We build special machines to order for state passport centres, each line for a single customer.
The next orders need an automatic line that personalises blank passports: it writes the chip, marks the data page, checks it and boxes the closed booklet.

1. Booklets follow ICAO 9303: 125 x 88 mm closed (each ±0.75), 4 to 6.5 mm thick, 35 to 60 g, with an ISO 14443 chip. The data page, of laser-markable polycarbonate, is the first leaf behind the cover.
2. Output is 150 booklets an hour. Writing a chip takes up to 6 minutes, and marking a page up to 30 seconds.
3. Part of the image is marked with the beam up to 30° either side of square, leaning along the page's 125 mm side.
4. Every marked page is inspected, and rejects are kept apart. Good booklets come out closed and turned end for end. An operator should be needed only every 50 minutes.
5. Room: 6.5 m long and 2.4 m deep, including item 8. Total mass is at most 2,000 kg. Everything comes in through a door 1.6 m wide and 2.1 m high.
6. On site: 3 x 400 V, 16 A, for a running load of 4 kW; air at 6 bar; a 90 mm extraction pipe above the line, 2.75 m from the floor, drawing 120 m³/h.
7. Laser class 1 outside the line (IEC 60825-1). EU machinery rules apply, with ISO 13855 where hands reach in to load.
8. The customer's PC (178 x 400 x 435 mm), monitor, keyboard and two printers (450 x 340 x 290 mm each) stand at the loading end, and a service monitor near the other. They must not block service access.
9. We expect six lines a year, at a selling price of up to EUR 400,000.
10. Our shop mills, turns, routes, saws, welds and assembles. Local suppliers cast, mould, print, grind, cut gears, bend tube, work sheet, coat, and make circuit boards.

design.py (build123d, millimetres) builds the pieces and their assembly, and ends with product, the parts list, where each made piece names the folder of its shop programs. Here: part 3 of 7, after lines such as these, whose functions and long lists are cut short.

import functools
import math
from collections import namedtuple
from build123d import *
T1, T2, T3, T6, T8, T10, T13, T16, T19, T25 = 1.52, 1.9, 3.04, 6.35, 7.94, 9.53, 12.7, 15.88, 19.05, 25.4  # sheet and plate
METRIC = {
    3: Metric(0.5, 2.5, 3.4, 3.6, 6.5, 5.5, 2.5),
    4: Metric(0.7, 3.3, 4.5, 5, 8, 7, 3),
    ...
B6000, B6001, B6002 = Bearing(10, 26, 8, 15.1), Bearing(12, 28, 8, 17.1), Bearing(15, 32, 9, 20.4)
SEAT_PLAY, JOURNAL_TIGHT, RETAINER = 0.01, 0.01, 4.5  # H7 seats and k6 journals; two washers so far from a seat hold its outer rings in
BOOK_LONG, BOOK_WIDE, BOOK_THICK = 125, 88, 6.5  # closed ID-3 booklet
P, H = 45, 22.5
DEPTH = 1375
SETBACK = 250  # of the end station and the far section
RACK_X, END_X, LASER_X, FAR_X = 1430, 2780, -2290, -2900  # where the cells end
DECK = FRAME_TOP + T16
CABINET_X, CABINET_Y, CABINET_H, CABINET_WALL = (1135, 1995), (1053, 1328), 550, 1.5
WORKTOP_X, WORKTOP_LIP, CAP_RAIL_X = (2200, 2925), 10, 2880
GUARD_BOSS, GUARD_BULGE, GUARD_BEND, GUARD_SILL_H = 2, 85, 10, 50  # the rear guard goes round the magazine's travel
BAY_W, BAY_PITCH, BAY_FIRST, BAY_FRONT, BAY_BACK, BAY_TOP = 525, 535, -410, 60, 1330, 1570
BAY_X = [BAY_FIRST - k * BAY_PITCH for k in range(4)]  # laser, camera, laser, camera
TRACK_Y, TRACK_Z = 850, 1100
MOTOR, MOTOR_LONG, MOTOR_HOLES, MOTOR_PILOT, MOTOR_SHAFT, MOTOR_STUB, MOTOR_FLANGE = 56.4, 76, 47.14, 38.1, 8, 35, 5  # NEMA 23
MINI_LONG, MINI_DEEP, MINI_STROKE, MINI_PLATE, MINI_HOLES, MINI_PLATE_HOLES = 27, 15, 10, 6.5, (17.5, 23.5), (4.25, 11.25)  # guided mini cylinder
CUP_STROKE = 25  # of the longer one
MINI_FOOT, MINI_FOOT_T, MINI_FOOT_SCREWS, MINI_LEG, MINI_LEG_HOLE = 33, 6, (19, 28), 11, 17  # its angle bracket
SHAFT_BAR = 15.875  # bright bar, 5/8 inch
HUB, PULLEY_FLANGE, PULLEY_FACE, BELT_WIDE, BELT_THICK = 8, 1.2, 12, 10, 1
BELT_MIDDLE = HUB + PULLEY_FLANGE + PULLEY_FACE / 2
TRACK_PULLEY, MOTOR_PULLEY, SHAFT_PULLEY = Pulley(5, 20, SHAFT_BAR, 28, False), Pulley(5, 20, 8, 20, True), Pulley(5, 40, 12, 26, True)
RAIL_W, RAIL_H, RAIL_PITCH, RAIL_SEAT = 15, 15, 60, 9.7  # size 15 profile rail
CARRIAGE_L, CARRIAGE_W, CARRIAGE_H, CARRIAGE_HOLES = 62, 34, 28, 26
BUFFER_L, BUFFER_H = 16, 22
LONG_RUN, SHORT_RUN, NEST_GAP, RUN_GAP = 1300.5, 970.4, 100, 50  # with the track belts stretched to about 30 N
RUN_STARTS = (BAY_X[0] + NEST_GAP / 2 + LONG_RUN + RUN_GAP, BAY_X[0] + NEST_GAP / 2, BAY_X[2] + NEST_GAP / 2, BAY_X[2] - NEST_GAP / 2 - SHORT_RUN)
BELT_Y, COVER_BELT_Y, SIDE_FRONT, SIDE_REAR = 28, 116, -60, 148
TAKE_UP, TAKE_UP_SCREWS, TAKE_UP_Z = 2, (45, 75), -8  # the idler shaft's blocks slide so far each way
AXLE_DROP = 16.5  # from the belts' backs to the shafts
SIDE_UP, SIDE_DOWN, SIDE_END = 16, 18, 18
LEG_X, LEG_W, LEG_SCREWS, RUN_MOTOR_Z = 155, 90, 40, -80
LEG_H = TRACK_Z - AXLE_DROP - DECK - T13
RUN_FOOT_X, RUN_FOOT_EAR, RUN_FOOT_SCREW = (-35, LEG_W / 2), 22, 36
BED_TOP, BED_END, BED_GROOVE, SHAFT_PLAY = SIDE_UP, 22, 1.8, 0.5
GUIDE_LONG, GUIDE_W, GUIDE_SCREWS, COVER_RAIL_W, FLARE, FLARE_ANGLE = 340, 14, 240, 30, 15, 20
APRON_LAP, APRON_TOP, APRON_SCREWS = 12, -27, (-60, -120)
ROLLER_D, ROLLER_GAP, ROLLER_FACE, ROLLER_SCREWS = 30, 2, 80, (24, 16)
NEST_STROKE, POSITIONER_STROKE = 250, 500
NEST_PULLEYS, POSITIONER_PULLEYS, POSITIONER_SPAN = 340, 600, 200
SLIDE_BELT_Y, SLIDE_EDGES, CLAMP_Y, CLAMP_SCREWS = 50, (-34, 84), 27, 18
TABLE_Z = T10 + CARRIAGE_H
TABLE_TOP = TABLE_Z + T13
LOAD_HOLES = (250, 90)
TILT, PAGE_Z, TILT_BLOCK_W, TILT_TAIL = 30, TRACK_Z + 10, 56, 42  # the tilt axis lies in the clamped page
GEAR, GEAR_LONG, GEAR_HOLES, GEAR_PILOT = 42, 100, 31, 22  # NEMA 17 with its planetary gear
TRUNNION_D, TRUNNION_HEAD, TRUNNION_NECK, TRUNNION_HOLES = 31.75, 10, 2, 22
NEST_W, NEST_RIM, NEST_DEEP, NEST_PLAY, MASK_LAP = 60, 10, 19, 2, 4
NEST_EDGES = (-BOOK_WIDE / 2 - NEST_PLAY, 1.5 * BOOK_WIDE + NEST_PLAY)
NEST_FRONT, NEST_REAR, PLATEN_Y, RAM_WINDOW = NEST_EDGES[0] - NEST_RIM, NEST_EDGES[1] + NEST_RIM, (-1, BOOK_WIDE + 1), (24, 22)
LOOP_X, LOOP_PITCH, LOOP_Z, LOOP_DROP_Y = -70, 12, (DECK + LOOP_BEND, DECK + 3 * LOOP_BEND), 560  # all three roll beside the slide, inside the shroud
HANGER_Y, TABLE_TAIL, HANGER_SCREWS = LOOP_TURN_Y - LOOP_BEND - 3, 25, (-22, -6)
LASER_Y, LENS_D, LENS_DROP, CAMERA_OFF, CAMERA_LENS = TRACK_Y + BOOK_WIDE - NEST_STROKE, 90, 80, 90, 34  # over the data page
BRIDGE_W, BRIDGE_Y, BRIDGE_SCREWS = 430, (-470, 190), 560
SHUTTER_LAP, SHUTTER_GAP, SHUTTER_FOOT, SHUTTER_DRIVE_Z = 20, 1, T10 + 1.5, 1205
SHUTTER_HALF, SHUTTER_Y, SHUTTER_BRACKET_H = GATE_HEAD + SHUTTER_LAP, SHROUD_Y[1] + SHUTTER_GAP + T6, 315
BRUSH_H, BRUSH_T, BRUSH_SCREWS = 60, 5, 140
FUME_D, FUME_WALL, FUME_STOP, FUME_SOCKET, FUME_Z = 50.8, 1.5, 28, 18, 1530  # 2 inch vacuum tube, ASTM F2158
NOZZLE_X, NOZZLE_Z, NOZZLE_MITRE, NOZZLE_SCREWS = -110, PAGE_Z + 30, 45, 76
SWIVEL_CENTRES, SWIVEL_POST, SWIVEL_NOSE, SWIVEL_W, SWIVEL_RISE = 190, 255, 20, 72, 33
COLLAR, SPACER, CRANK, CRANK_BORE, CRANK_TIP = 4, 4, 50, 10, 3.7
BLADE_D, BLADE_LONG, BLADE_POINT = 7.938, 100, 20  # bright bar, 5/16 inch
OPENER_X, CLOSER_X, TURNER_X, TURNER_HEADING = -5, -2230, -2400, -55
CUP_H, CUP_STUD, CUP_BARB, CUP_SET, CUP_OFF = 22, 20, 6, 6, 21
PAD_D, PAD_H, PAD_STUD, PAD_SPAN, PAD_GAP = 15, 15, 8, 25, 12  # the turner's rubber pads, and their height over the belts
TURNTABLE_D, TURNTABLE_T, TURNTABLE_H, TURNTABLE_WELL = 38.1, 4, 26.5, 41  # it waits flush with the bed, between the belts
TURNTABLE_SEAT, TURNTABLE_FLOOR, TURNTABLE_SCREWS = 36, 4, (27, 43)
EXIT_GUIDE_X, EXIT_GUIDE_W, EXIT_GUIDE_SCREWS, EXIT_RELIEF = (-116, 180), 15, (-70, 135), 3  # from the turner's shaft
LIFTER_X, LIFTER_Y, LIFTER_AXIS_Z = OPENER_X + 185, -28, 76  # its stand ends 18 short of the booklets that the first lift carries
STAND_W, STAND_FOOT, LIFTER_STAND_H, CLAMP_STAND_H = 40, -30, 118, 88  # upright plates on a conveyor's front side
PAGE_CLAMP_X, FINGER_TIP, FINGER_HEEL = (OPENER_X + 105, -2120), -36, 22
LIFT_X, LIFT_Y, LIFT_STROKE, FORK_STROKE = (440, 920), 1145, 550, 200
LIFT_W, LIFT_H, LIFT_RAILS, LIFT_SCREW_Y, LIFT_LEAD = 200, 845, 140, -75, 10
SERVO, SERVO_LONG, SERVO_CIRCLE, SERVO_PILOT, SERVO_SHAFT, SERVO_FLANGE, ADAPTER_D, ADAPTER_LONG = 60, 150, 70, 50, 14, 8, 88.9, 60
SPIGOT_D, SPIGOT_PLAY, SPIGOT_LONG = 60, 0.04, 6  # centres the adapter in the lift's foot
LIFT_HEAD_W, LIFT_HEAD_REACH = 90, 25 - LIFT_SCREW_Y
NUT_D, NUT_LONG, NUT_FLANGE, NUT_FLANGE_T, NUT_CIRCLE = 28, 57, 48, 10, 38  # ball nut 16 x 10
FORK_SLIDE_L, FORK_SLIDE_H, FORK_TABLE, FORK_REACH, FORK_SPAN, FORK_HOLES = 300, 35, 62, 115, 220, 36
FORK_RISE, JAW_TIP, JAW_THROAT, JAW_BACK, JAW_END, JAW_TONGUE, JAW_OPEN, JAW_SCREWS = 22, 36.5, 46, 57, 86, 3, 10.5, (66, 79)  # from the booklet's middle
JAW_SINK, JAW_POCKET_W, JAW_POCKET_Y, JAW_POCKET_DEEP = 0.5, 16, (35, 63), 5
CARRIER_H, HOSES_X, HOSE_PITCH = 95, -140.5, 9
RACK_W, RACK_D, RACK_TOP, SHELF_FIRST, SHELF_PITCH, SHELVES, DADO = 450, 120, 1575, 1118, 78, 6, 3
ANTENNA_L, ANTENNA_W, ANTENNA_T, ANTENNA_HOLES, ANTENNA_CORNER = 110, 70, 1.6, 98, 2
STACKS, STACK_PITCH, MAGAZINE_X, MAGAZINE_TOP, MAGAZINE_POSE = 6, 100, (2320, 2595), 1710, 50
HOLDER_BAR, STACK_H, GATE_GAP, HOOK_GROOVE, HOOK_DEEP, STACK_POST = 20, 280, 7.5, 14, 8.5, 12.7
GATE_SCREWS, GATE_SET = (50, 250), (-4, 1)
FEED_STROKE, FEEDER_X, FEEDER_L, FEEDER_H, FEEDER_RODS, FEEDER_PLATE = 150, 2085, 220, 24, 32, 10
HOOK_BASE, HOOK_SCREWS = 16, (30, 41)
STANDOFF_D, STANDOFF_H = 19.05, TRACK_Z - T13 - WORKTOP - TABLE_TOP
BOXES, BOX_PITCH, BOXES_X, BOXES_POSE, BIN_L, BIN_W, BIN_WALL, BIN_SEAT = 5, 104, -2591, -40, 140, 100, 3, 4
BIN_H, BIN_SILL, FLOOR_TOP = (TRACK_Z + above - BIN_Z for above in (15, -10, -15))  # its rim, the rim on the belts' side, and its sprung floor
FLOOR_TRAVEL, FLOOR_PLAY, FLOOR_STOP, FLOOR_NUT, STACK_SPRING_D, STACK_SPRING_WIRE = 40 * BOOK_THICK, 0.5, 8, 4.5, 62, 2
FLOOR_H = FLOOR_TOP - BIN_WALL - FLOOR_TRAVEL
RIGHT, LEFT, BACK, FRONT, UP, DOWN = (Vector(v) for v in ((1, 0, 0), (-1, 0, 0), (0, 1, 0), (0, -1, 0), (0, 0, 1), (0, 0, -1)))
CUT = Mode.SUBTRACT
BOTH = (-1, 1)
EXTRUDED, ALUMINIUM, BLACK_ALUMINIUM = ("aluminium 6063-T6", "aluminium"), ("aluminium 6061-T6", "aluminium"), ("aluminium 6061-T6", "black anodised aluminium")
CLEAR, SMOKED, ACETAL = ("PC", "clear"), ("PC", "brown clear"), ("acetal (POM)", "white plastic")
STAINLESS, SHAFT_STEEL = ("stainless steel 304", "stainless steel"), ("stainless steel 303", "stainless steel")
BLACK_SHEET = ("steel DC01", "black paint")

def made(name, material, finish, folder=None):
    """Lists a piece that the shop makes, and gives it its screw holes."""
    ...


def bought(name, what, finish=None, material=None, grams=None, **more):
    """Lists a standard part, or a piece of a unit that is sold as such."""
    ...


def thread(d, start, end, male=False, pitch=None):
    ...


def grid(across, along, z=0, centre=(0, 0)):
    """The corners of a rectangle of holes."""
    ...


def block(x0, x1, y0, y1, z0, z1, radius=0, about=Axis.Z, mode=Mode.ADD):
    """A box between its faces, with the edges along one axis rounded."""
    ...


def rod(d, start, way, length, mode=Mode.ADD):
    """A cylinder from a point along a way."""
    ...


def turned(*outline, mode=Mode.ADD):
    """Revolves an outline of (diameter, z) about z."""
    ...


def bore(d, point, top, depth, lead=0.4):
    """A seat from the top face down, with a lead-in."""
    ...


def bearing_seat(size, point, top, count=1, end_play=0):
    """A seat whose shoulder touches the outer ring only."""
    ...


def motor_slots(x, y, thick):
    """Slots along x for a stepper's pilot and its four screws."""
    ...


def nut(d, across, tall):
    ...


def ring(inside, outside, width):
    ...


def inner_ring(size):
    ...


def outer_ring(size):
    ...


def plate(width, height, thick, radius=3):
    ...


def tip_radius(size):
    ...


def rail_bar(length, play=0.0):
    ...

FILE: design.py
def rail_holes(length):
    count = int((length - 12) // RAIL_PITCH) + 1
    return [(k - (count - 1) / 2) * RAIL_PITCH for k in range(count)]


RAILS = {"Nest rail": NEST_STROKE + CARRIAGE_L, "Positioner rail": POSITIONER_STROKE + POSITIONER_SPAN + CARRIAGE_L, "Lift rail": LIFT_STROKE + CARRIAGE_L}
GUIDE = "profile rail and carriage 15, standard, 11.4 kN, cut to length"


@bought("Nest rail", GUIDE, "ground steel", "bearing steel", 450)
def make_nest_rail():
    return rail_bar(RAILS["Nest rail"])


@bought("Positioner rail", GUIDE, "ground steel", "bearing steel", 1100)
def make_positioner_rail():
    return rail_bar(RAILS["Positioner rail"])


@bought("Lift rail", GUIDE, "ground steel", "bearing steel", 890)
def make_lift_rail():
    return rail_bar(RAILS["Lift rail"])


@bought("Carriage", GUIDE, "ground steel", "bearing steel", 180, threads=[thread(4, p, p + DOWN * 6) for p in grid(CARRIAGE_HOLES, CARRIAGE_HOLES, CARRIAGE_H)])
def make_carriage():
    way = rail_bar(CARRIAGE_L, 0.04)
    with BuildPart() as carriage:
        block(-20, 20, -CARRIAGE_W / 2, CARRIAGE_W / 2, 4.3, CARRIAGE_H)
        block(-CARRIAGE_L / 2, CARRIAGE_L / 2, -16.5, 16.5, 4.3, CARRIAGE_H - 1.2)  # end caps with wipers
        add(way, mode=CUT)
        for p in grid(CARRIAGE_HOLES, CARRIAGE_HOLES, CARRIAGE_H):
            rod(4, p, DOWN, 6, CUT)
    return carriage.part


@bought("End buffer", "polyurethane end buffer for profile rail 15, steel sleeve", "#c89040 plastic", "TPU", 12)
def make_end_buffer():
    with BuildPart() as buffer:
        block(-BUFFER_L / 2, BUFFER_L / 2, -13, 13, 0, BUFFER_H, 2)
    return buffer.part


@bought("Inner ring 6000", "BEARING 6000")
def make_inner_ring_6000():
    return inner_ring(B6000)


@bought("Outer ring 6000", "BEARING 6000")
def make_outer_ring_6000():
    return outer_ring(B6000)


@bought("Inner ring 6001", "BEARING 6001")
def make_inner_ring_6001():
    return inner_ring(B6001)


@bought("Outer ring 6001", "BEARING 6001")
def make_outer_ring_6001():
    return outer_ring(B6001)


@bought("Inner ring 6002", "BEARING 6002")
def make_inner_ring_6002():
    return inner_ring(B6002)


@bought("Outer ring 6002", "BEARING 6002")
def make_outer_ring_6002():
    return outer_ring(B6002)


@bought("Bearing spacer", "spacer ring 12.1 x 16 x 4, ground", "bright steel", "steel", 3)
def make_bearing_spacer():
    return ring(12.1, 16, SPACER)


@bought("Screw nut, thread lock", "ISO4035 M12x1")
def make_screw_nut_thread_lock():
    return nut(12, 18, 6)


BALL_SCREW, JOURNAL, JOURNAL_THREAD, DRIVE_END = "ball screw and nut 16 x 10, thread 844 long, 10.8 kN", 32, 14, 15


@bought("Ball screw", BALL_SCREW, "bright steel", "bearing steel", 1250,
        threads=[thread(16, (0, 0, 0), (0, 0, LIFT_H - 1), True, LIFT_LEAD), thread(12, (0, 0, -JOURNAL), (0, 0, JOURNAL_THREAD - JOURNAL), True, 1)])
def make_ball_screw():
    low, top = 2 * B6001.width, LIFT_H - 1
    with BuildPart() as screw:
        turned((0, -JOURNAL - DRIVE_END), (10, -JOURNAL - DRIVE_END), (10, -JOURNAL), (12, -JOURNAL), (12, -low), (12 + JOURNAL_TIGHT, -low), (12 + JOURNAL_TIGHT, 0),
               (16, 0), (16, top - 1), (14, top), (10 + JOURNAL_TIGHT, top), (10 + JOURNAL_TIGHT, LIFT_H + 9.5), (9, LIFT_H + 10), (0, LIFT_H + 10))
    return screw.part


@bought("Ball nut", BALL_SCREW, "grey steel", "bearing steel", 241, threads=[thread(16, (0, 0, -NUT_FLANGE_T), (0, 0, NUT_LONG - NUT_FLANGE_T), pitch=LIFT_LEAD)])
def make_ball_nut():
    with BuildPart() as ball_nut:
        turned((16, -NUT_FLANGE_T), (NUT_FLANGE, -NUT_FLANGE_T), (NUT_FLANGE, 0), (NUT_D, 0), (NUT_D, NUT_LONG - NUT_FLANGE_T), (16, NUT_LONG - NUT_FLANGE_T))
        block(-30, 30, -20, 20, -NUT_FLANGE_T, NUT_LONG, mode=Mode.INTERSECT)
    return ball_nut.part


FORK_SLIDE = "rodless air cylinder, bore 12 x 200, on a 9 mm rail, shock absorbers, two reed switches, 68 N at 6 bar"


def fork_guide(length, play):
    with BuildSketch(Plane.YZ) as section:
        Polygon((-11 - play, 0), (11 + play, 0), (16 + play, 18 + play), (-16 - play, 18 + play), align=None)
    return extrude(section.sketch, amount=length / 2, both=True, mode=Mode.PRIVATE)


@bought("Fork cylinder", FORK_SLIDE, "aluminium", "aluminium 6063", 520)
def make_fork_cylinder():
    inside = (FORK_STROKE + FORK_TABLE) / 2
    guide = fork_guide(FORK_SLIDE_L, 0)
    with BuildPart() as body:
        add(guide)
        for x in (-FORK_SLIDE_L / 2, inside):
            block(x, x + FORK_SLIDE_L / 2 - inside, -25, 25, 0, 28, 2)
    return body.part


@bought("Fork cylinder table", FORK_SLIDE, "aluminium", "aluminium 6061", 150, threads=[thread(4, p, p + DOWN * 9) for p in grid(FORK_HOLES, FORK_HOLES, FORK_SLIDE_H)])
def make_fork_cylinder_table():
    guide = fork_guide(FORK_SLIDE_L, 0.04)
    with BuildPart() as table:
        block(-FORK_TABLE / 2, FORK_TABLE / 2, -25, 25, 3, FORK_SLIDE_H)
        add(guide, mode=CUT)
        for p in grid(FORK_HOLES, FORK_HOLES, FORK_SLIDE_H):
            rod(4, p, DOWN, 9, CUT)
    return table.part


FEEDER, FEEDER_PISTON = "guided air cylinder, twin rods, bore 16 x 150, cushioned, two reed switches, 121 N at 6 bar", 12


@bought("Feed cylinder", FEEDER, "aluminium", "aluminium 6063", 560)
def make_feed_cylinder():
    back = 10 - FEEDER_L
    with BuildPart() as body:
        block(-FEEDER_L, 0, -29, 29, 0, FEEDER_H, 2, Axis.X)
        for y in BOTH:
            rod(16, (back, y * FEEDER_RODS / 2, FEEDER_H / 2), RIGHT, FEED_STROKE + FEEDER_PISTON, CUT)
            rod(8.06, (back, y * FEEDER_RODS / 2, FEEDER_H / 2), RIGHT, FEEDER_L, CUT)
    return body.part


@bought("Feed cylinder rods", FEEDER, "bright steel", "steel", 220, threads=[thread(4, (FEEDER_PLATE, 0, z), (0.5, 0, z)) for z in HOOK_SCREWS])
def make_feed_cylinder_rods():
    back = 10 - FEEDER_L
    with BuildPart() as rods:
        block(0.5, FEEDER_PLATE, -27, 27, 1, FEEDER_H + 22, 2, Axis.X)
        for y in BOTH:
            rod(15.9, (back, y * FEEDER_RODS / 2, FEEDER_H / 2), RIGHT, FEEDER_PISTON)
            rod(8, (back, y * FEEDER_RODS / 2, FEEDER_H / 2), RIGHT, 1 - back)
        for z in HOOK_SCREWS:
            rod(4, (0, 0, z), RIGHT, FEEDER_PLATE, CUT)
    return rods.part


MINI, CUP_MINI = (f"guided mini air cylinder, bore 10 x {stroke}, spring return, 40 N at 6 bar" for stroke in (MINI_STROKE, CUP_STROKE))
MINI_ROD_Y, MINI_RODS = -9.5, ((0, 5), (-6.2, 2.5), (6.2, 2.5))
MINI_STROKES = {"Mini cylinder": MINI_STROKE, "Cup cylinder": CUP_STROKE}
MINI_PLATE_THREADS = [thread(3, (0, -y, -MINI_PLATE), (0, -y, 5 - MINI_PLATE)) for y in MINI_PLATE_HOLES]


def mini_holes(stroke):
    return [z + stroke - MINI_STROKE for z in MINI_HOLES]


def mini_body(stroke):
    with BuildPart() as body:
        block(-8.5, 8.5, -MINI_DEEP, 0, 0, MINI_LONG + stroke - MINI_STROKE, 1)
        rod(8, (0, MINI_ROD_Y, 2), UP, stroke + 3, CUT)
        for x, d in MINI_RODS:
            rod(d + 0.06, (x, MINI_ROD_Y, 0), UP, stroke + 5, CUT)
        for z in mini_holes(stroke):
            rod(3, (0, 0, z), FRONT, 6.5, CUT)
    return body.part


def mini_ram(stroke):
    with BuildPart() as ram:
        block(-8.5, 8.5, -MINI_DEEP, -0.5, -MINI_PLATE, -0.5, 1)
        for x, d in MINI_RODS:
            rod(d, (x, MINI_ROD_Y, -0.5), UP, stroke + 5)
        rod(7.9, (0, MINI_ROD_Y, stroke + 2), UP, 3)
        for y in MINI_PLATE_HOLES:
            rod(3, (0, -y, -MINI_PLATE), UP, 5, CUT)
    return ram.part


@bought("Mini cylinder", MINI, "aluminium", "aluminium 6063", 16, threads=[thread(3, (0, 0, z), (0, -6.5, z)) for z in mini_holes(MINI_STROKE)])
def make_mini_cylinder():
    return mini_body(MINI_STROKE)


@bought("Mini cylinder plate", MINI, "bright steel", "steel", 14, threads=MINI_PLATE_THREADS)
def make_mini_cylinder_plate():
    return mini_ram(MINI_STROKE)


@bought("Cup cylinder", CUP_MINI, "aluminium", "aluminium 6063", 24, threads=[thread(3, (0, 0, z), (0, -6.5, z)) for z in mini_holes(CUP_STROKE)])
def make_cup_cylinder():
    return mini_body(CUP_STROKE)


@bought("Cup cylinder plate", CUP_MINI, "bright steel", "steel", 18, threads=MINI_PLATE_THREADS)
def make_cup_cylinder_plate():
    return mini_ram(CUP_STROKE)


@bought("Suction cup", "bellows suction cup 20 x 22, silicone, stroke 9, hollow stud M5 x 20 with barb, 11 N", "blue rubber", "silicone", 8,
        threads=[thread(5, (0, 0, 0), (0, 0, CUP_STUD), male=True)])
def make_suction_cup():
    top = CUP_STUD + CUP_BARB
    with BuildPart() as cup:
        turned((2, top), (3, top), (3, CUP_STUD), (5, CUP_STUD), (5, 0), (9, 0), (9, -7), (19, -12), (11, -16), (20, -CUP_H), (18, -CUP_H), (8, -16), (15, -12), (2, -7))
    return cup.part


@bought("Turner pad", "rubber buffer 15 x 15, one stud M4 x 8, plain face", "grey rubber", "rubber", 5, threads=[thread(4, (0, 0, 0), (0, 0, -PAD_STUD), male=True)])
def make_turner_pad():
    with BuildPart() as pad:
        turned((0, -PAD_STUD), (3, -PAD_STUD), (4, 0.5 - PAD_STUD), (4, 0), (PAD_D, 0), (PAD_D, PAD_H - 1), (PAD_D - 2, PAD_H), (0, PAD_H))
    return pad.part


# ---------------------------------------------------------------- decks, with their ways for motors and cables
MOTOR_WAY, SERVO_WAY = 76, 96
LASER_DECK_Y, DECK_TONGUE = (BAY_FRONT + 2 * P + 5, BAY_BACK - 2 * P - 5), (-2440, 560, 1190)
NEST_MID, MAGAZINE_MID, BOXES_MID = TRACK_Y - NEST_STROKE / 2, TRACK_Y, TRACK_Y + BOXES_POSE
MAGAZINE_AXIS = sum(MAGAZINE_X) / 2


def deck(x0, x1, y0, y1, thick, ways=(), slide_motors=(), tongue=None):
    with BuildPart() as flat:
        with BuildSketch() as outline:
            with Locations((x0, y0)):
                Rectangle(x1 - x0, y1 - y0, align=Align.MIN)
            if tongue:
                with Locations(tongue[:2]):
                    Rectangle(x0 - tongue[0], tongue[2] - tongue[1], align=Align.MIN)
            fillet(outline.vertices(), 8)
            for d, point in ways:
                with Locations(point):
                    Circle(d / 2, mode=CUT)
            for point in slide_motors:
                with Locations(point):
                    RectangleRounded(MOTOR_WAY, MOTOR_WAY, 8, mode=CUT)
        extrude(amount=thick)
    return flat.part


@made("Rack deck", *ALUMINIUM)
def make_rack_deck():
    return deck(2, RACK_X - 2, P + 2, DEPTH - P - 2, T16, [(SERVO_WAY, (x, LIFT_Y + LIFT_SCREW_Y)) for x in LIFT_X])


@made("End deck", *ALUMINIUM)
def make_end_deck():
    x, y = CABINET_X[0] + CABINET_WAY[0], CABINET_Y[0] + CABINET_WAY[1]
    blank = deck(RACK_X, WORKTOP_X[0] - 2, SETBACK + P + 2, DEPTH - P - 2, T16)
    with BuildPart() as flat:
        add(blank)
        block(x - CABINET_WAY_W / 2, x + CABINET_WAY_W / 2, y - CABINET_WAY_D / 2, y + CABINET_WAY_D / 2, 0, T16, 10, mode=CUT)
    return flat.part


@made("Worktop", "aluminium 6061-T6", "#ebe0d6 paint")
def make_worktop():
    return deck(*WORKTOP_X, SETBACK - WORKTOP_LIP, DEPTH, T25, slide_motors=[(MAGAZINE_AXIS + SLIDE_BELT_Y, MAGAZINE_MID + POSITIONER_PULLEYS / 2)])


@made("Low deck", *ALUMINIUM)
def make_low_deck():
    return deck(LASER_X + 2, -2, 10, DEPTH - 10, T16)


@made("Laser deck", *ALUMINIUM)
def make_laser_deck():
    return deck(LASER_X + 2, -2, *LASER_DECK_Y, T16, (), [(x + SLIDE_BELT_Y, NEST_MID + NEST_PULLEYS / 2) for x in BAY_X[::2]], DECK_TONGUE)


@made("Far deck", *ALUMINIUM)
def make_far_deck():
    return deck(FAR_X + P + 2, LASER_X - P - 2, SETBACK + P + 2, DEPTH - P - 2, T16, slide_motors=[(BOXES_X + SLIDE_BELT_Y, BOXES_MID + POSITIONER_PULLEYS / 2)])

# ---------------------------------------------------------------- conveyors
def conveyor_side(run):
    """The same plate serves in front and, turned round, behind; either end takes the drive or the take-up."""
    with BuildPart() as side:
        with BuildSketch() as outline:
            with Locations((-SIDE_END, -SIDE_DOWN)):
                Rectangle(run + 2 * SIDE_END, SIDE_UP + SIDE_DOWN, align=Align.MIN)
            with Locations((LEG_X, 0), (run - LEG_X, 0)):
                Rectangle(LEG_W, LEG_H, align=(Align.CENTER, Align.MAX))
            fillet(outline.vertices().filter_by(lambda v: v.Y > -LEG_H + 1), 8)
        extrude(amount=T13)
        for x in (0, run):
            bearing_seat(B6001, (x, 0), T13)
        for x in (LEG_X, run - LEG_X):
            motor_slots(x, RUN_MOTOR_Z, T13)
        with BuildSketch():
            with Locations(*[(x, TAKE_UP_Z) for screw in TAKE_UP_SCREWS for x in (screw, run - screw)]):
                SlotCenterToCenter(2 * TAKE_UP, METRIC[5].clear)
        extrude(amount=T13, mode=CUT)
    return side.part


@made("Long conveyor side", *ALUMINIUM)
def make_long_conveyor_side():
    return conveyor_side(LONG_RUN)


@made("Short conveyor side", *ALUMINIUM)
def make_short_conveyor_side():
    return conveyor_side(SHORT_RUN)


def take_up_block(hand):
    """It carries one end of the idler shaft; its tail lies under the bed."""
    nose, tail, under_bed = -SIDE_END + 1, TAKE_UP_SCREWS[1] + 10, BED_TOP - T13 - 1
    corners = ((nose, -SIDE_DOWN), (tail, -SIDE_DOWN), (tail, under_bed), (SIDE_END, under_bed), (SIDE_END, SIDE_UP), (nose, SIDE_UP))
    with BuildPart() as slider:
        with BuildSketch() as outline:
            Polygon(*[(hand * x, y) for x, y in corners[::hand]], align=None)
            fillet(outline.vertices(), 5.5)
        extrude(amount=T13)
        bearing_seat(B6001, (0, 0), T13)
    return slider.part


@made("Left take-up block", *ALUMINIUM)
def make_left_take_up_block():
    return take_up_block(-1)


@made("Right take-up block", *ALUMINIUM)
def make_right_take_up_block():
    return take_up_block(1)


@made("Track apron", *BLACK_SHEET)
def make_track_apron():
    """Closes the side panel's notch under the track."""
    return plate(SIDE_REAR - SIDE_FRONT + 2 * (T13 + APRON_LAP), APRON_TOP + LEG_H + T13 - 1, T1)


@made("Roller stand", *ALUMINIUM)
def make_roller_stand():
    with BuildPart() as stand:
        block(-11, ROLLER_SCREWS[0] + 9, -SIDE_UP, AXLE_DROP + ROLLER_GAP + ROLLER_D / 2 + 12, 0, T10, 3)
    return stand.part


def conveyor_bed(run, window, jaws=(), wells=()):
    with BuildPart() as bed:
        block(BED_END, run - BED_END, SIDE_FRONT, SIDE_REAR, 0, T13)
        block(*window, 0, T13, 7, mode=CUT)
        for y in (-BELT_Y, BELT_Y, COVER_BELT_Y):  # the belts' teeth ride in these grooves
            block(0, run, y - BELT_WIDE / 2 - 0.3, y + BELT_WIDE / 2 + 0.3, T13 - BED_GROOVE, T13, mode=CUT)
        for x in jaws:
            block(x - JAW_POCKET_W / 2, x + JAW_POCKET_W / 2, *JAW_POCKET_Y, T13 - JAW_POCKET_DEEP, T13, 5.5, mode=CUT)
        for x in wells:
            rod(TURNTABLE_WELL, (x, 0, 0), UP, T13, CUT)
    return bed.part


@made("Long conveyor bed", *ACETAL)
def make_long_conveyor_bed():
    picks = [x + s * FORK_SPAN / 2 for x in LIFT_X for s in BOTH]  # where the lifts' jaws dip in
    return conveyor_bed(LONG_RUN, (LONG_RUN - 208, LONG_RUN, -8, 8), [x - RUN_STARTS[x < RUN_STARTS[0]] for x in picks])  # and a slot for the feed hook


@made("Short conveyor bed", *ACETAL)
def make_short_conveyor_bed():
    x = CLOSER_X - RUN_STARTS[3]
    return conveyor_bed(SHORT_RUN, (x + 12, x + 155, 50, 102), wells=[TURNER_X - RUN_STARTS[3]])  # for the closer's blade and the turntable


@made("Side guide", *ACETAL)
def make_side_guide():
    half = GUIDE_LONG / 2
    with BuildPart() as guide:
        with BuildSketch():
            Polygon((-half, 4), (30 - half, 0), (half - 30, 0), (half, 4), (half, GUIDE_W), (-half, GUIDE_W), align=None)  # with a lead-in at each end
        extrude(amount=T10)
    return guide.part


@made("Exit guide", *STAINLESS)
def make_exit_guide():
    """The lifted booklet turns over it and comes down in its relief; its mouth squares the booklet up for the box."""
    (mouth, entry), relief = EXIT_GUIDE_X, BOOK_LONG / 2 + 7.5
    with BuildPart() as guide:
        with BuildSketch():
            Polygon((mouth, 0), (-relief - 30, 0), (-relief, EXIT_RELIEF), (relief, EXIT_RELIEF), (relief + 10, 0), (entry - 30, 0), (entry, 4),
                    (entry, EXIT_GUIDE_W), (mouth, EXIT_GUIDE_W), align=None)
        extrude(amount=T3)
    return guide.part


@made("Conveyor foot", *ALUMINIUM)
def make_conveyor_foot():
    with BuildPart() as foot:
        block(*RUN_FOOT_X, SIDE_FRONT - T13 - RUN_FOOT_EAR, SIDE_REAR + T13 + RUN_FOOT_EAR, 0, T13, 5)
    return foot.part


def conveyor_shaft(between, stub):
    body, journal, d = between - SHAFT_PLAY, B6001.width, B6001.bore + JOURNAL_TIGHT
    with BuildPart() as shaft:
        turned((0, -journal), (d - 1, -journal), (d, 0.5 - journal), (d, 0), (SHAFT_BAR - 1, 0), (SHAFT_BAR, 0.5),
               (SHAFT_BAR, body - 0.5), (SHAFT_BAR - 1, body), (d, body), (d, body + stub - 0.5), (d - 1, body + stub), (0, body + stub))
    return shaft.part


@made("Drive shaft", *SHAFT_STEEL)
def make_drive_shaft():
    return conveyor_shaft(SIDE_REAR - SIDE_FRONT, MOTOR_STUB)


@made("Idler shaft", *SHAFT_STEEL)
def make_idler_shaft():
    return conveyor_shaft(SIDE_REAR - SIDE_FRONT - 2 * T13, B6001.width)


# ---------------------------------------------------------------- belt slides
def slide_half(rail, pulleys):
    return max(RAILS[rail] / 2 + BUFFER_L + 3, pulleys / 2 + 35)


def slide_base(rail, pulleys):
    half = slide_half(rail, pulleys)
    with BuildPart() as base:
        block(-half, half, *SLIDE_EDGES, 0, T10, 5)
        motor_slots(-pulleys / 2, SLIDE_BELT_Y, T10)
    return base.part


@made("Nest slide base", *ALUMINIUM)
def make_nest_slide_base():
    return slide_base("Nest rail", NEST_PULLEYS)


@made("Positioner base", *ALUMINIUM)
def make_positioner_base():
    return slide_base("Positioner rail", POSITIONER_PULLEYS)


@made("Nest table", *BLACK_ALUMINIUM)
def make_nest_table():
    with BuildPart() as table:
        block(-TABLE_TAIL, -HANGER_Y, -32, 40, 0, T13, 5)
    return table.part


@made("Positioner table", *ALUMINIUM)
def make_positioner_table():
    return plate(LOAD_HOLES[0] + 30, LOAD_HOLES[1] + 26, T13, 5)


# ---------------------------------------------------------------- nests
TILT_RISE = PAGE_Z - DECK - TABLE_TOP


@made("Tilt block", *BLACK_ALUMINIUM)
def make_tilt_block():
    with BuildPart() as housing:
        block(-TILT_BLOCK_W / 2, TILT_BLOCK_W / 2, -TILT_RISE, 24, 0, T25, 2)
        bore(B6002.outside + SEAT_PLAY, (0, 0), T25, 2 * B6002.width)
        rod(B6002.outside - 4, (0, 0, T25), DOWN, 2 * B6002.width + 2, CUT)
        rod(GEAR_PILOT + 0.1, (0, 0, 0), UP, T25, CUT)
    return housing.part


@made("Trunnion", *SHAFT_STEEL)
def make_trunnion():
    d, long, neck = B6002.bore + JOURNAL_TIGHT, 2 * B6002.width, TRUNNION_NECK
    with BuildPart() as trunnion:
        turned((MOTOR_SHAFT + 1, -long), (d - 1, -long), (d, 0.5 - long), (d, 0), (19, 0), (19, neck), (TRUNNION_D, neck), (TRUNNION_D, neck + TRUNNION_HEAD),
               (MOTOR_SHAFT, neck + TRUNNION_HEAD), (MOTOR_SHAFT, 0.5 - long))
    return trunnion.part


@made("Nest arm", *BLACK_ALUMINIUM)
def make_nest_arm():
    """Its tail passes the home sensor when the nest is level."""
    half = [(6, -TILT_TAIL), (NEST_W / 2, -22), (NEST_W / 2, -3), (12, 20)]
    with BuildPart() as arm:
        with BuildSketch() as outline:
            Polygon(*half, *[(-x, y) for x, y in reversed(half)], align=None)
            fillet(outline.vertices(), 4)
        extrude(amount=T13)
    return arm.part


@made("Nest", *BLACK_ALUMINIUM)
def make_nest():
    with BuildPart() as nest:
        block(-NEST_W / 2, NEST_W / 2, NEST_FRONT, NEST_REAR, 0, T25, 3)
        block(-NEST_W, NEST_W, *NEST_EDGES, T25 - NEST_DEEP, T25, mode=CUT)  # the open booklet's track
        with BuildSketch():
            with Locations(*[(0, y) for y in PLATEN_Y]):
                RectangleRounded(*RAM_WINDOW, 5.5)
        extrude(amount=T25, mode=CUT)
    return nest.part


@made("Platen", *BLACK_ALUMINIUM)
def make_platen():
    """It waits 0.5 under the belts, and lifts its half of the booklet against the mask, 3.5 or more above them."""
    return plate(NEST_W, BOOK_WIDE + 1, T8)


@made("Cylinder bracket", *BLACK_ALUMINIUM)
def make_cylinder_bracket():
    with BuildPart() as bracket:
        with BuildSketch() as outline:
            Polygon((0, 0), (MINI_FOOT, 0), (MINI_FOOT, MINI_FOOT_T), (MINI_LEG, MINI_FOOT_T), (MINI_LEG, MINI_LONG + 1), (0, MINI_LONG + 1), align=None)
            fillet(outline.vertices().sort_by_distance((MINI_LEG, MINI_FOOT_T))[0], 2)
        extrude(amount=T10)
    return bracket.part


@made("Lead hanger", *ACETAL)
def make_lead_hanger():
    """The nest's two leads and its hose are tied in its slot, where their loops begin."""
    x, y = LOOP_X - LOOP_PITCH, LOOP_Z[1] - DECK - TABLE_Z
    with BuildPart() as hanger:
        block(x - 27, 2, 0, y + 13, 0, T6, 4)
        block(x - 20, x + 20, y - 6.5, y + 6.5, 0, T6, 5.5, mode=CUT)
    return hanger.part


SLIDE_BELT_TOP = T10 + 1 + BELT_MIDDLE + BELT_WIDE / 2
UNDER_GATE = [(0, RAIL_W, T10 + RAIL_H), *((SLIDE_BELT_Y + s * (tip_radius(MOTOR_PULLEY) + BELT_THICK / 2), BELT_THICK, SLIDE_BELT_TOP) for s in BOTH)]  # x, width and top of rail and belt


@made("Shutter", *BLACK_ALUMINIUM)
def make_shutter():
    """Shut, its y = 0 is the deck, and its foot straddles the slide's rail and belt."""
    with BuildPart() as leaf:
        block(-SHUTTER_HALF, SHUTTER_HALF, SHUTTER_FOOT, SHUTTER_DRIVE_Z + 28 - DECK, 0, T6, 3)
        for x, width, top in UNDER_GATE:
            half = max(width / 2 + 3, 6)
            block(x - half, x + half, 0, top + 3, 0, T6, 5.5, mode=CUT)
    return leaf.part


@bought("Shutter brush", "light-tight strip brush 212 x 60, dense black bristles in an aluminium holder", "black plastic", "PA6", 70)
def make_shutter_brush():
    # Its bristles are drawn as one body, parted round the slide's base, rail and belt
    with BuildPart() as brush:
        block(-SHUTTER_HALF, SHUTTER_HALF, 0, BRUSH_H, -BRUSH_T, 0)
        block(*SLIDE_EDGES, 0, T10, -BRUSH_T, 0, mode=CUT)
        for x, width, top in UNDER_GATE:
            block(x - width / 2, x + width / 2, 0, top, -BRUSH_T, 0, mode=CUT)
    return brush.part


@made("Shutter bracket", *BLACK_ALUMINIUM)
def make_shutter_bracket():
    return plate(50, SHUTTER_BRACKET_H, T13, 2)


@made("Laser bridge", *BLACK_ALUMINIUM)
def make_laser_bridge():
    with BuildPart() as bridge:
        block(-BRIDGE_W / 2, BRIDGE_W / 2, *BRIDGE_Y, 0, T13, 6)
        rod(LENS_D + 1, (0, 0, 0), UP, T13, CUT)
        rod(CAMERA_LENS + 2, (0, -CAMERA_OFF, 0), UP, T13, CUT)
        rod(FUME_D + 8.2, (NOZZLE_X, 0, 0), UP, T13, CUT)  # with room for the nozzle's weld
    return bridge.part


@made("Camera bridge", *BLACK_ALUMINIUM)
def make_camera_bridge():
    with BuildPart() as bridge:
        block(-BRIDGE_W / 2, BRIDGE_W / 2, -35, 35, 0, T13, 6)
        rod(CAMERA_LENS + 2, (0, 0, 0), UP, T13, CUT)
    return bridge.part


# ---------------------------------------------------------------- swivels
@made("Swivel plate", *ALUMINIUM)
def make_swivel_plate():
    half, end = SWIVEL_W / 2, SWIVEL_POST + H
    with BuildPart() as swivel:
        with BuildSketch() as outline:
            Polygon((-SWIVEL_NOSE, -SWIVEL_NOSE), (130, -SWIVEL_NOSE), (155, -half), (end, -half), (end, half), (155, half), (130, SWIVEL_NOSE), (-SWIVEL_NOSE, SWIVEL_NOSE), align=None)
            fillet(outline.vertices(), 8)
        extrude(amount=T19)
        bearing_seat(B6001, (0, 0), T19, 2)
        motor_slots(SWIVEL_CENTRES, 0, T19)
    return swivel.part


@made("Swivel shaft", *SHAFT_STEEL)
def make_swivel_shaft():
    d, low, high = B6001.bore + JOURNAL_TIGHT, -2 * B6001.width - SPACER - 22, COLLAR + T10
    with BuildPart() as shaft:
        turned((0, low), (d - 1, low), (d, low + 0.5), (d, 0), (SHAFT_BAR, 0), (SHAFT_BAR, COLLAR), (CRANK_BORE, COLLAR), (CRANK_BORE, high - 0.5), (CRANK_BORE - 1, high), (0, high))
    return shaft.part


def crank(*half):
    """An arm on the swivel's shaft; half: the corners of one flank."""
    with BuildPart() as arm:
        with BuildSketch() as outline:
            Polygon(*[(x, -y) for x, y in half], *reversed(half), align=None)
            fillet(outline.vertices(), 3)
        extrude(amount=T10)
        bore(CRANK_BORE, (0, 0), T10, T10)
    return arm.part


@made("Blade crank", *ALUMINIUM)
def make_blade_crank():
    """Its tip is slimmer than the blade, so that the cover slides off the one past the other."""
    return crank((-14, 12), (14, 12), (CRANK + CRANK_TIP - 0.3, CRANK_TIP - 0.7))


@made("Turner arm", *ALUMINIUM)
def make_turner_arm():
    """It carries a pad on each side of its shaft; an end passes the home sensor."""
    return crank((-CRANK - CRANK_TIP, 6), (-14, 12), (14, 12), (CRANK + CRANK_TIP, 6))


@made("Turntable", *SHAFT_STEEL)
def make_turntable():
    d, low, under = B6000.bore + JOURNAL_TIGHT, -B6000.width, TURNTABLE_H - TURNTABLE_T
    with BuildPart() as table:
        turned((0, low), (d - 1, low), (d, low + 0.5), (d, 0), (14, 0), (14, under), (TURNTABLE_D, under), (TURNTABLE_D, TURNTABLE_H - 1), (TURNTABLE_D - 2, TURNTABLE_H), (0, TURNTABLE_H))
    return table.part


@made("Turntable seat", *ALUMINIUM)
def make_turntable_seat():
    blank = plate(TURNTABLE_SEAT, TURNTABLE_SEAT, T16)
    with BuildPart() as seat:
        add(blank)
        bore(B6000.outside + SEAT_PLAY, (0, 0), T16, B6000.width)
        rod(B6000.outside - 4, (0, 0, TURNTABLE_FLOOR), UP, T16, CUT)  # room for the screws' heads
    return seat.part


@made("Turntable bracket", *ALUMINIUM)
def make_turntable_bracket():
    """It hangs under the bed, y = 0, beside the turntable's shaft, x = 0, and steps in under the seat to its cylinder."""
    near, far, face = TURNTABLE_WELL / 2, TURNTABLE_SCREWS[1] + 7, sum(MINI_PLATE_HOLES) / 2
    step = T13 - TURNTABLE_H - T16 - 3
    low = step - MINI_PLATE - MINI_LONG
    with BuildPart() as bracket:
        with BuildSketch():
            Polygon((near, 0), (near, step), (face, step), (face, low), (face + MINI_LEG, low), (face + MINI_LEG, step - 15), (far, step + 5), (far, 0), align=None)
        extrude(amount=T10)
    return bracket.part


@made("Page blade", *SHAFT_STEEL)
def make_page_blade():
    """A pointed pin that runs in under the cover."""
    with BuildPart() as blade:
        turned((0, 0), (BLADE_D, 0), (BLADE_D, BLADE_LONG - BLADE_POINT), (1.6, BLADE_LONG), (0, BLADE_LONG))
    return blade.part


@made("Lifter stand", *ALUMINIUM)
def make_lifter_stand():
    return plate(STAND_W, LIFTER_STAND_H, T6)


@made("Lifter slide", *ALUMINIUM)
def make_lifter_slide():
    with BuildPart() as slide:
        block(SIDE_FRONT - T13 + 0.5, LIFTER_Y + 8.5, LIFTER_AXIS_Z - 8, LIFTER_AXIS_Z + 37, 0, T8, 1)
    return slide.part


@made("Clamp stand", *ALUMINIUM)
def make_clamp_stand():
    return plate(STAND_W, CLAMP_STAND_H, T6)


@made("Page finger", *ALUMINIUM)
def make_page_finger():
    """It holds the pages' fore edge down while the cover swings, which passes inside its riser."""
    back, knee, riser = SIDE_FRONT - T13 + 0.5, SIDE_FRONT + 4, -BOOK_WIDE / 2 - 4
    with BuildPart() as finger:
        with BuildSketch():
            Polygon((back, FINGER_HEEL - 8), (knee, FINGER_HEEL - 8), (knee, MINI_STROKE), (FINGER_TIP, MINI_STROKE), (FINGER_TIP, MINI_STROKE + 2),
                    (riser, MINI_STROKE + 4), (riser, FINGER_HEEL), (back, FINGER_HEEL), align=None)
        extrude(amount=T10)
    return finger.part


@made("Cup holder", *ALUMINIUM)
def make_cup_holder():
    with BuildPart() as holder:
        block(-7, 7, -0.5, CUP_OFF + 7, 0, T8, 1)
    return holder.part


# ---------------------------------------------------------------- racks, and their lifts
FORK_SLIDE_Y = TRACK_Y + FORK_REACH - FORK_STROKE / 2 - LIFT_Y
RACK_Y = TRACK_Y - FORK_STROKE
SHELF_LONG = RACK_W - 2 * T10 + 2 * DADO


@made("Lift foot", *ALUMINIUM)
def make_lift_foot():
    with BuildPart() as foot:
        block(-LIFT_W / 2, LIFT_W / 2, LIFT_SCREW_Y - 35, T13 + 2 * P + 5, 0, T25, 6)
        bearing_seat(B6001, (0, LIFT_SCREW_Y), T25, 2)
    return foot.part


@made("Lift column", *ALUMINIUM)
def make_lift_column():
    with BuildPart() as column:
        block(-LIFT_W / 2, LIFT_W / 2, 0, LIFT_H, 0, T13, 2)
    return column.part


@made("Lift head", *ALUMINIUM)
def make_lift_head():
    with BuildPart() as head:
        block(-LIFT_HEAD_W / 2, LIFT_HEAD_W / 2, -T13, LIFT_HEAD_REACH, 0, T13, 6)
        bearing_seat(B6000, (0, -LIFT_SCREW_Y), T13, end_play=1)  # the screw's upper bearing floats
    return head.part


@made("Lift carrier", *ALUMINIUM)
def make_lift_carrier():
    with BuildPart() as carrier:
        block(-LIFT_RAILS / 2 - 22, LIFT_RAILS / 2 + 22, 0, CARRIER_H, 0, T13, 2)
    return carrier.part


@made("Lift beam", *ALUMINIUM)
def make_lift_beam():
    nose = FORK_SLIDE_Y - FORK_SLIDE_L / 2
    with BuildPart() as beam:
        with BuildSketch() as outline:
            Polygon((-30, nose), (30, nose), (62, LIFT_SCREW_Y - 30), (62, -CARRIAGE_H), (-62, -CARRIAGE_H), (-62, LIFT_SCREW_Y - 30), align=None)
            fillet(outline.vertices(), 5)
        extrude(amount=T13)
        rod(NUT_D + 0.1, (0, LIFT_SCREW_Y, 0), UP, T13, CUT)
    return beam.part


@made("Fork", *BLACK_ALUMINIUM)
def make_fork():
    out, inner, tip = FORK_SPAN / 2 + 12, FORK_SPAN / 2 - 12, JAW_BACK + 1 - FORK_REACH
    with BuildPart() as fork:
        with BuildSketch() as outline:
            Polygon((-out, 28), (-out, tip), (-inner, tip), (-inner, -28), (inner, -28), (inner, tip), (out, tip), (out, 28), align=None)
            fillet(outline.vertices(), 8)
        extrude(amount=T6)
    return fork.part


@made("Spine jaw", *ALUMINIUM)
def make_spine_jaw():
    """Booklets run over its tongue. The cylinder on its post clamps one at the spine, which keeps it shut."""
    low, top, arm = -JAW_SINK - JAW_TONGUE, JAW_OPEN + MINI_PLATE + MINI_LONG, FORK_RISE - 12
    with BuildPart() as jaw:
        with BuildSketch():
            Polygon((JAW_TIP, low), (JAW_BACK, low), (JAW_BACK, arm), (JAW_END, arm), (JAW_END, FORK_RISE), (JAW_BACK, FORK_RISE), (JAW_BACK, top),
                    (JAW_THROAT, top), (JAW_THROAT, -JAW_SINK), (JAW_TIP, -JAW_SINK), align=None)
        extrude(amount=T10)
    return jaw.part


@made("Hose hanger", *ACETAL)
def make_hose_hanger():
    """The lift's hoses are tied in its slot."""
    with BuildPart() as hanger:
        block(HOSES_X - 30, 20 - LIFT_W / 2, -17, 17, 0, T6, 4)
        block(HOSES_X - 22, HOSES_X + 22, -6.5, 6.5, 0, T6, 5.5, mode=CUT)
    return hanger.part


@made("Servo adapter", *ALUMINIUM)
def make_servo_adapter():
    spigot, top = SPIGOT_D - SPIGOT_PLAY, ADAPTER_LONG + SPIGOT_LONG
    with BuildPart() as adapter:
        turned((SERVO_PILOT + 1, 0), (ADAPTER_D - 2, 0), (ADAPTER_D, 1), (ADAPTER_D, ADAPTER_LONG - 1), (ADAPTER_D - 2, ADAPTER_LONG), (spigot, ADAPTER_LONG),
               (spigot, top - 0.5), (spigot - 1, top), (SERVO_PILOT + 0.04, top), (SERVO_PILOT + 0.04, 0.5))
    return adapter.part


@made("Rack side", *ALUMINIUM)
def make_rack_side():
    with BuildPart() as side:
        block(-RACK_D / 2, RACK_D / 2, 0, RACK_TOP - DECK - 2 * T10, 0, T10)
        for k in range(SHELVES):
            top = SHELF_FIRST + k * SHELF_PITCH - DECK - T10
            block(-RACK_D, RACK_D, top - T19 - 0.1, top + 0.1, T10 - DADO, T10, mode=CUT)
    return side.part


@made("Rack end plate", *ALUMINIUM)
def make_rack_end_plate():
    return plate(RACK_W, RACK_D, T10)


@made("Rack shelf", *ACETAL)
def make_rack_shelf():
    with BuildPart() as shelf:
        block(-SHELF_LONG / 2, SHELF_LONG / 2, -RACK_D / 2, RACK_D / 2, 0, T19)
        for x in (-FORK_SPAN / 2, FORK_SPAN / 2):  # the jaws' tongues leave by these notches
            block(x - JAW_POCKET_W / 2, x + JAW_POCKET_W / 2, JAW_POCKET_Y[0], RACK_D, T19 - JAW_POCKET_DEEP - 1, T19, 5.5, mode=CUT)
    return shelf.part


@made("Antenna board", "FR4", "green plastic")
def make_antenna_board():
    return plate(ANTENNA_L, ANTENNA_W, ANTENNA_T, ANTENNA_CORNER)


# ---------------------------------------------------------------- magazine, feeder and boxes
MAGAZINE_W, MAGAZINE_D, HOLDER_H = MAGAZINE_X[1] - MAGAZINE_X[0], STACKS * STACK_PITCH, MAGAZINE_TOP - TRACK_Z
STACK_Y = [(k - (STACKS - 1) / 2) * STACK_PITCH for k in range(STACKS)]
HOLDER_Y = [k * STACK_PITCH - MAGAZINE_D / 2 for k in range(STACKS + 1)]
GATE_MIDDLE = (STACK_H + GATE_GAP) / 2
HOOK_X = FEEDER_X + FEEDER_PLATE
FEEDER_Z = DECK + STANDOFF_H


@made("Magazine floor", *ALUMINIUM)
def make_magazine_floor():
    with BuildPart() as floor:
        block(-T3, MAGAZINE_W, -MAGAZINE_D / 2 - 12, MAGAZINE_D / 2 + 12, 0, T13, 4)
        for y in STACK_Y:  # grooves for the feed hook
            block(-30, FEED_STROKE + 8, y - HOOK_GROOVE / 2, y + HOOK_GROOVE / 2, T13 - HOOK_DEEP, T13, 6.5, mode=CUT)
    return floor.part


@made("Stack holder", *ALUMINIUM)
def make_stack_holder():
    middle = BOOK_LONG - 15
    with BuildPart() as holder:
        block(0, MAGAZINE_W, 0, HOLDER_H, 0, T10, 2)
        with BuildSketch() as window:
            with Locations((HOLDER_BAR, HOLDER_BAR)):
                Rectangle(MAGAZINE_W - 2 * HOLDER_BAR, HOLDER_H - 2 * HOLDER_BAR, align=Align.MIN)
            with Locations((middle, 0)):  # guides the stack's far corner
                Rectangle(HOLDER_BAR, STACK_H, align=Align.MIN, mode=CUT)
            fillet(window.vertices(), 6)
        extrude(amount=T10, mode=CUT)
    return holder.part


@made("Stack gate", *STAINLESS)
def make_stack_gate():
    # It ties the holders together, and its slots set the gap from 3.5 to 8.5 so that one booklet passes; y points down
    blank = plate(MAGAZINE_D + 16, STACK_H - GATE_GAP, T3)
    with BuildPart() as gate:
        add(blank)
        with BuildSketch():
            with Locations(*[(y, GATE_MIDDLE - z + sum(GATE_SET) / 2) for y in HOLDER_Y for z in GATE_SCREWS]):
                SlotCenterToCenter(GATE_SET[1] - GATE_SET[0], METRIC[4].clear, rotation=90)
        extrude(amount=T3, mode=CUT)
    return gate.part


@made("Stack post", *SHAFT_STEEL)
def make_stack_post():
    with BuildPart() as post:
        turned((0, 0), (STACK_POST, 0), (STACK_POST, STACK_H - 3), (STACK_POST - 6, STACK_H), (0, STACK_H))
    return post.part


@made("Standoff", *ALUMINIUM)
def make_standoff():
    with BuildPart() as standoff:
        turned((0, 0), (STANDOFF_D - 1, 0), (STANDOFF_D, 0.5), (STANDOFF_D, STANDOFF_H - 0.5), (STANDOFF_D - 1, STANDOFF_H), (0, STANDOFF_H))
    return standoff.part


@made("Feed hook", *STAINLESS)
def make_feed_hook():
    # Its ramp lifts the stack on the way in; its tooth takes the lowest booklet out
    top, tip = TRACK_Z - 0.5 - FEEDER_Z, MAGAZINE_X[0] - T3 - 3 - HOOK_X
    with BuildPart() as hook:
        with BuildSketch() as outline:
            Polygon((0, 4), (HOOK_BASE, 4), (HOOK_BASE, top - 7), (tip, top - 7), (tip, top - 2), (tip - 11, top + 3.5), (tip - 14, top + 3.5), (tip - 14, top), (0, top), align=None)
            fillet(outline.vertices().sort_by_distance((HOOK_BASE, top - 7))[0], 5)
        extrude(amount=T10)
    return hook.part


@made("Box tray", *ALUMINIUM)
def make_box_tray():
    with BuildPart() as tray:
        block(-BIN_L / 2 - 8, BIN_L / 2 + 8, -BOXES * BOX_PITCH / 2 - 4, BOXES * BOX_PITCH / 2 + 4, 0, T16, 6)
        with BuildSketch(Plane.XY.offset(T16)):
            with GridLocations(0, BOX_PITCH, 1, BOXES):
                RectangleRounded(BIN_L + 1, BIN_W + 1, 6.5)
        extrude(amount=-BIN_SEAT, mode=CUT)
    return tray.part


def booklet_box():
    # For 40 booklets. They come in over the low rim, and meet the high one
    x, y, head = BIN_L / 2 - BIN_WALL, BIN_W / 2 - BIN_WALL, METRIC[4].head
    with BuildPart() as box:
        block(-BIN_L / 2, BIN_L / 2, -BIN_W / 2, BIN_W / 2, 0, BIN_H, 6)
        block(-x, x, -y, y, BIN_WALL, BIN_H, 3, mode=CUT)
        block(x - 3, BIN_L, -BIN_W, BIN_W, BIN_SILL, BIN_H, mode=CUT)
        with BuildSketch(Plane.XY.offset(BIN_SILL)):  # the side walls' lead-in
            Polygon((x - 25, -y), (x, -y - 2), (x, y + 2), (x - 25, y), align=None)
        extrude(amount=BIN_H - BIN_SILL, mode=CUT)
        block(-BIN_L / 2, -x, -15, 15, FLOOR_TOP - 15, BIN_H + 20, 12, Axis.X, CUT)  # finger notch
        with BuildSketch(Plane.YZ.offset(-x)):  # the floor's stop screw runs in this slot
            with Locations((0, BIN_WALL + FLOOR_STOP + (FLOOR_TRAVEL - 2) / 2)):
                SlotOverall(FLOOR_TRAVEL + 2 + head, head + 0.6, rotation=90)
        extrude(amount=-BIN_WALL, mode=CUT)
        rod(STACK_SPRING_D - 2 * STACK_SPRING_WIRE - 2, (0, 0, BIN_WALL), UP, 10)  # the spring's seat
        rod(STACK_SPRING_D - 2 * STACK_SPRING_WIRE - 8, (0, 0, 0), UP, 20, CUT)
    return box.part


@made("Output box", "PA12", "light grey plastic")
def make_output_box():
    return booklet_box()


@made("Reject box", "PA12", "#c0281e plastic", "output_box")
def make_reject_box():
    return booklet_box()


@made("Box floor", "PA12", "light grey plastic")
def make_box_floor():
    x, y, under = BIN_L / 2 - BIN_WALL - FLOOR_PLAY, BIN_W / 2 - BIN_WALL - FLOOR_PLAY, FLOOR_H - BIN_WALL
    with BuildPart() as floor:
        block(-x, x, -y, y, 0, FLOOR_H, 4)
        block(2 - x, x - 2, 2 - y, y - 2, 0, under, 2, mode=CUT)
        block(-x, FLOOR_NUT + 7 - x, -7, 7, 0, under)  # for the stop screw, with a pocket for its nut
        block(FLOOR_NUT - x, FLOOR_NUT + 5.4 - x, -3.7, 3.7, 0, FLOOR_STOP + 4.4, mode=CUT)
        rod(STACK_SPRING_D + 6, (0, 0, 0), UP, under)  # the spring's cup
        rod(STACK_SPRING_D + 2, (0, 0, 0), UP, under, CUT)
    return floor.part


@bought("Stack spring", "compression spring, wire 2, outer 62, free length 314, 8 active coils, closed ends, 0.094 N/mm", "bright steel", "spring steel", 46)
def make_stack_spring():
    """It gives 6.5 under each booklet of 60 g, so that the top of the stack stays 15 under the belts."""
    return ring(STACK_SPRING_D - 2 * STACK_SPRING_WIRE, STACK_SPRING_D, FLOOR_TOP - 2 * BIN_WALL)


# ---------------------------------------------------------------- bought equipment
CABINET_W, CABINET_D = CABINET_X[1] - CABINET_X[0], CABINET_Y[1] - CABINET_Y[0]
CABINET = "steel control enclosure 860 x 550 x 275, with two hinges, earth stud, cable entry and four side bosses"
CABINET_WAY, CABINET_WAY_W, CABINET_WAY_D, PANEL_STUDS = (645, 195), 300, 100, (760, 420)
PANEL_Y, CABINET_DUCT_X, GROMMET_PITCH, GROMMET_Z, ROOF_WAY = 16, 475, 70, CABINET_H - 35, (340, 200)
DOOR_FITTINGS, DOOR_FITTING_Z = {"Main switch": 740, "Supply inlet": 620}, 440
FAN_AT, FAN_HOLES, CABINET_EARTH, DOOR_EARTH = (140, 420), 125, (825, 120), (520, 440)
DOOR_SCREWS = grid(0, CABINET_H - 22, centre=(CABINET_W - 9, CABINET_H / 2))
CABINET_PIN, CABINET_HINGES = (-1, CABINET_D + 6), (90, CABINET_H - 110)
GUARD_BOSSES = [Vector(CABINET_W + GUARD_BOSS, y, z) for y in (40, 230) for z in (80, CABINET_H - 80)]


@bought("Cabinet", CABINET, "#c9ae98 paint", "mild steel", 19000,
        threads=[thread(6, (CABINET_W / 2 + p.X, PANEL_Y, CABINET_H / 2 + p.Y), (CABINET_W / 2 + p.X, 3, CABINET_H / 2 + p.Y)) for p in grid(*PANEL_STUDS)]
        + [thread(5, (p.X, CABINET_D - 2, p.Y), (p.X, CABINET_D - 18, p.Y)) for p in DOOR_SCREWS] + [thread(6, p, p + LEFT * 12) for p in GUARD_BOSSES])
def make_cabinet():
    wall = CABINET_WALL
    with BuildPart() as cabinet:
        block(0, CABINET_W, 0, CABINET_D - 2, 0, CABINET_H, 3, Axis.Y)
        block(wall, CABINET_W - wall, wall, CABINET_D, wall, CABINET_H - wall, mode=CUT)
        for p in grid(*PANEL_STUDS, centre=(CABINET_W / 2, CABINET_H / 2)):  # bosses for the mounting plate
            rod(14, (p.X, wall, p.Y), BACK, PANEL_Y - wall)
            rod(6, (p.X, 3, p.Y), BACK, PANEL_Y, CUT)
        for p in DOOR_SCREWS:
            block(p.X - 8, p.X + 8, CABINET_D - 22, CABINET_D - 2, p.Y - 8, p.Y + 8)
            rod(5, (p.X, CABINET_D - 2, p.Y), FRONT, 16, CUT)
        for p in GUARD_BOSSES:
            rod(16, p, LEFT, 15)
            rod(6, p, LEFT, 12, CUT)
        x, y = CABINET_PIN
        for z in (hinge + dz for hinge in CABINET_HINGES for dz in (-24, 8.2)):  # knuckles, with a stop for the door at 90 degrees
            block(x - 6, 0, y - 26, y - 8, z, z + 15.8)
            block(x - 6, x, y - 8, y, z, z + 15.8)
            block(x - 6, x + 6, y, y + 14, z, z + 15.8)
            rod(11.6, (x, y, z), UP, 15.8)
            rod(5.96, (x, y, z), UP, 15.8, CUT)
        for k in (-1, 0, 1):  # grommets over the upright trunking
            rod(16, (CABINET_DUCT_X + k * GROMMET_PITCH, 0, GROMMET_Z), BACK, wall, CUT)
        x, y = CABINET_WAY
        block(x - CABINET_WAY_W / 2, x + CABINET_WAY_W / 2, y - CABINET_WAY_D / 2, y + CABINET_WAY_D / 2, 0, wall, 10, mode=CUT)  # cable entry
        rod(40, (*ROOF_WAY, CABINET_H), DOWN, wall, CUT)
        rod(6, (*CABINET_EARTH, wall), UP, 14)
    return cabinet.part

@bought("Cabinet door", "hinged door of a steel control enclosure 860 x 550, screwed shut, with earth stud", "#c9ae98 paint", "mild steel", 7000)
def make_cabinet_door():
    with BuildPart() as door:
        block(0, CABINET_W, CABINET_D - 2, CABINET_D, 1, CABINET_H - 1, 3, Axis.Y)
        x, y = CABINET_PIN
        for z in CABINET_HINGES:
            block(x + 1, x + 24, CABINET_D, y, z - 8, z + 8)
            rod(11.6, (x, y, z - 8), UP, 16)
            rod(6.1, (x, y, z - 8), UP, 16, CUT)
        for x in DOOR_FITTINGS.values():
            rod(30, (x, CABINET_D, DOOR_FITTING_Z), FRONT, 2, CUT)
        rod(110, (FAN_AT[0], CABINET_D, FAN_AT[1]), FRONT, 2, CUT)
        rod(6, (DOOR_EARTH[0], CABINET_D - 2, DOOR_EARTH[1]), FRONT, 12)
    return door.part


@bought("Filter fan", "enclosure filter fan 150 x 150, 24 V 5 W, 55 m3/h", "light grey plastic", "ABS", 450, threads=[thread(4, p, p + UP * 12) for p in grid(FAN_HOLES, FAN_HOLES)])
def make_filter_fan():
    # It blows in, and the air leaves by the cable entry: 250 W warm it by 14 K
    with BuildPart() as fan:
        block(-75, 75, -75, 75, 0, 35, 6)
        for y in range(-52, 53, 13):
            block(-55, 55, y - 3.5, y + 3.5, 30, 35, mode=CUT)
        for p in grid(FAN_HOLES, FAN_HOLES):
            rod(4, p, UP, 12, CUT)
    return fan.part
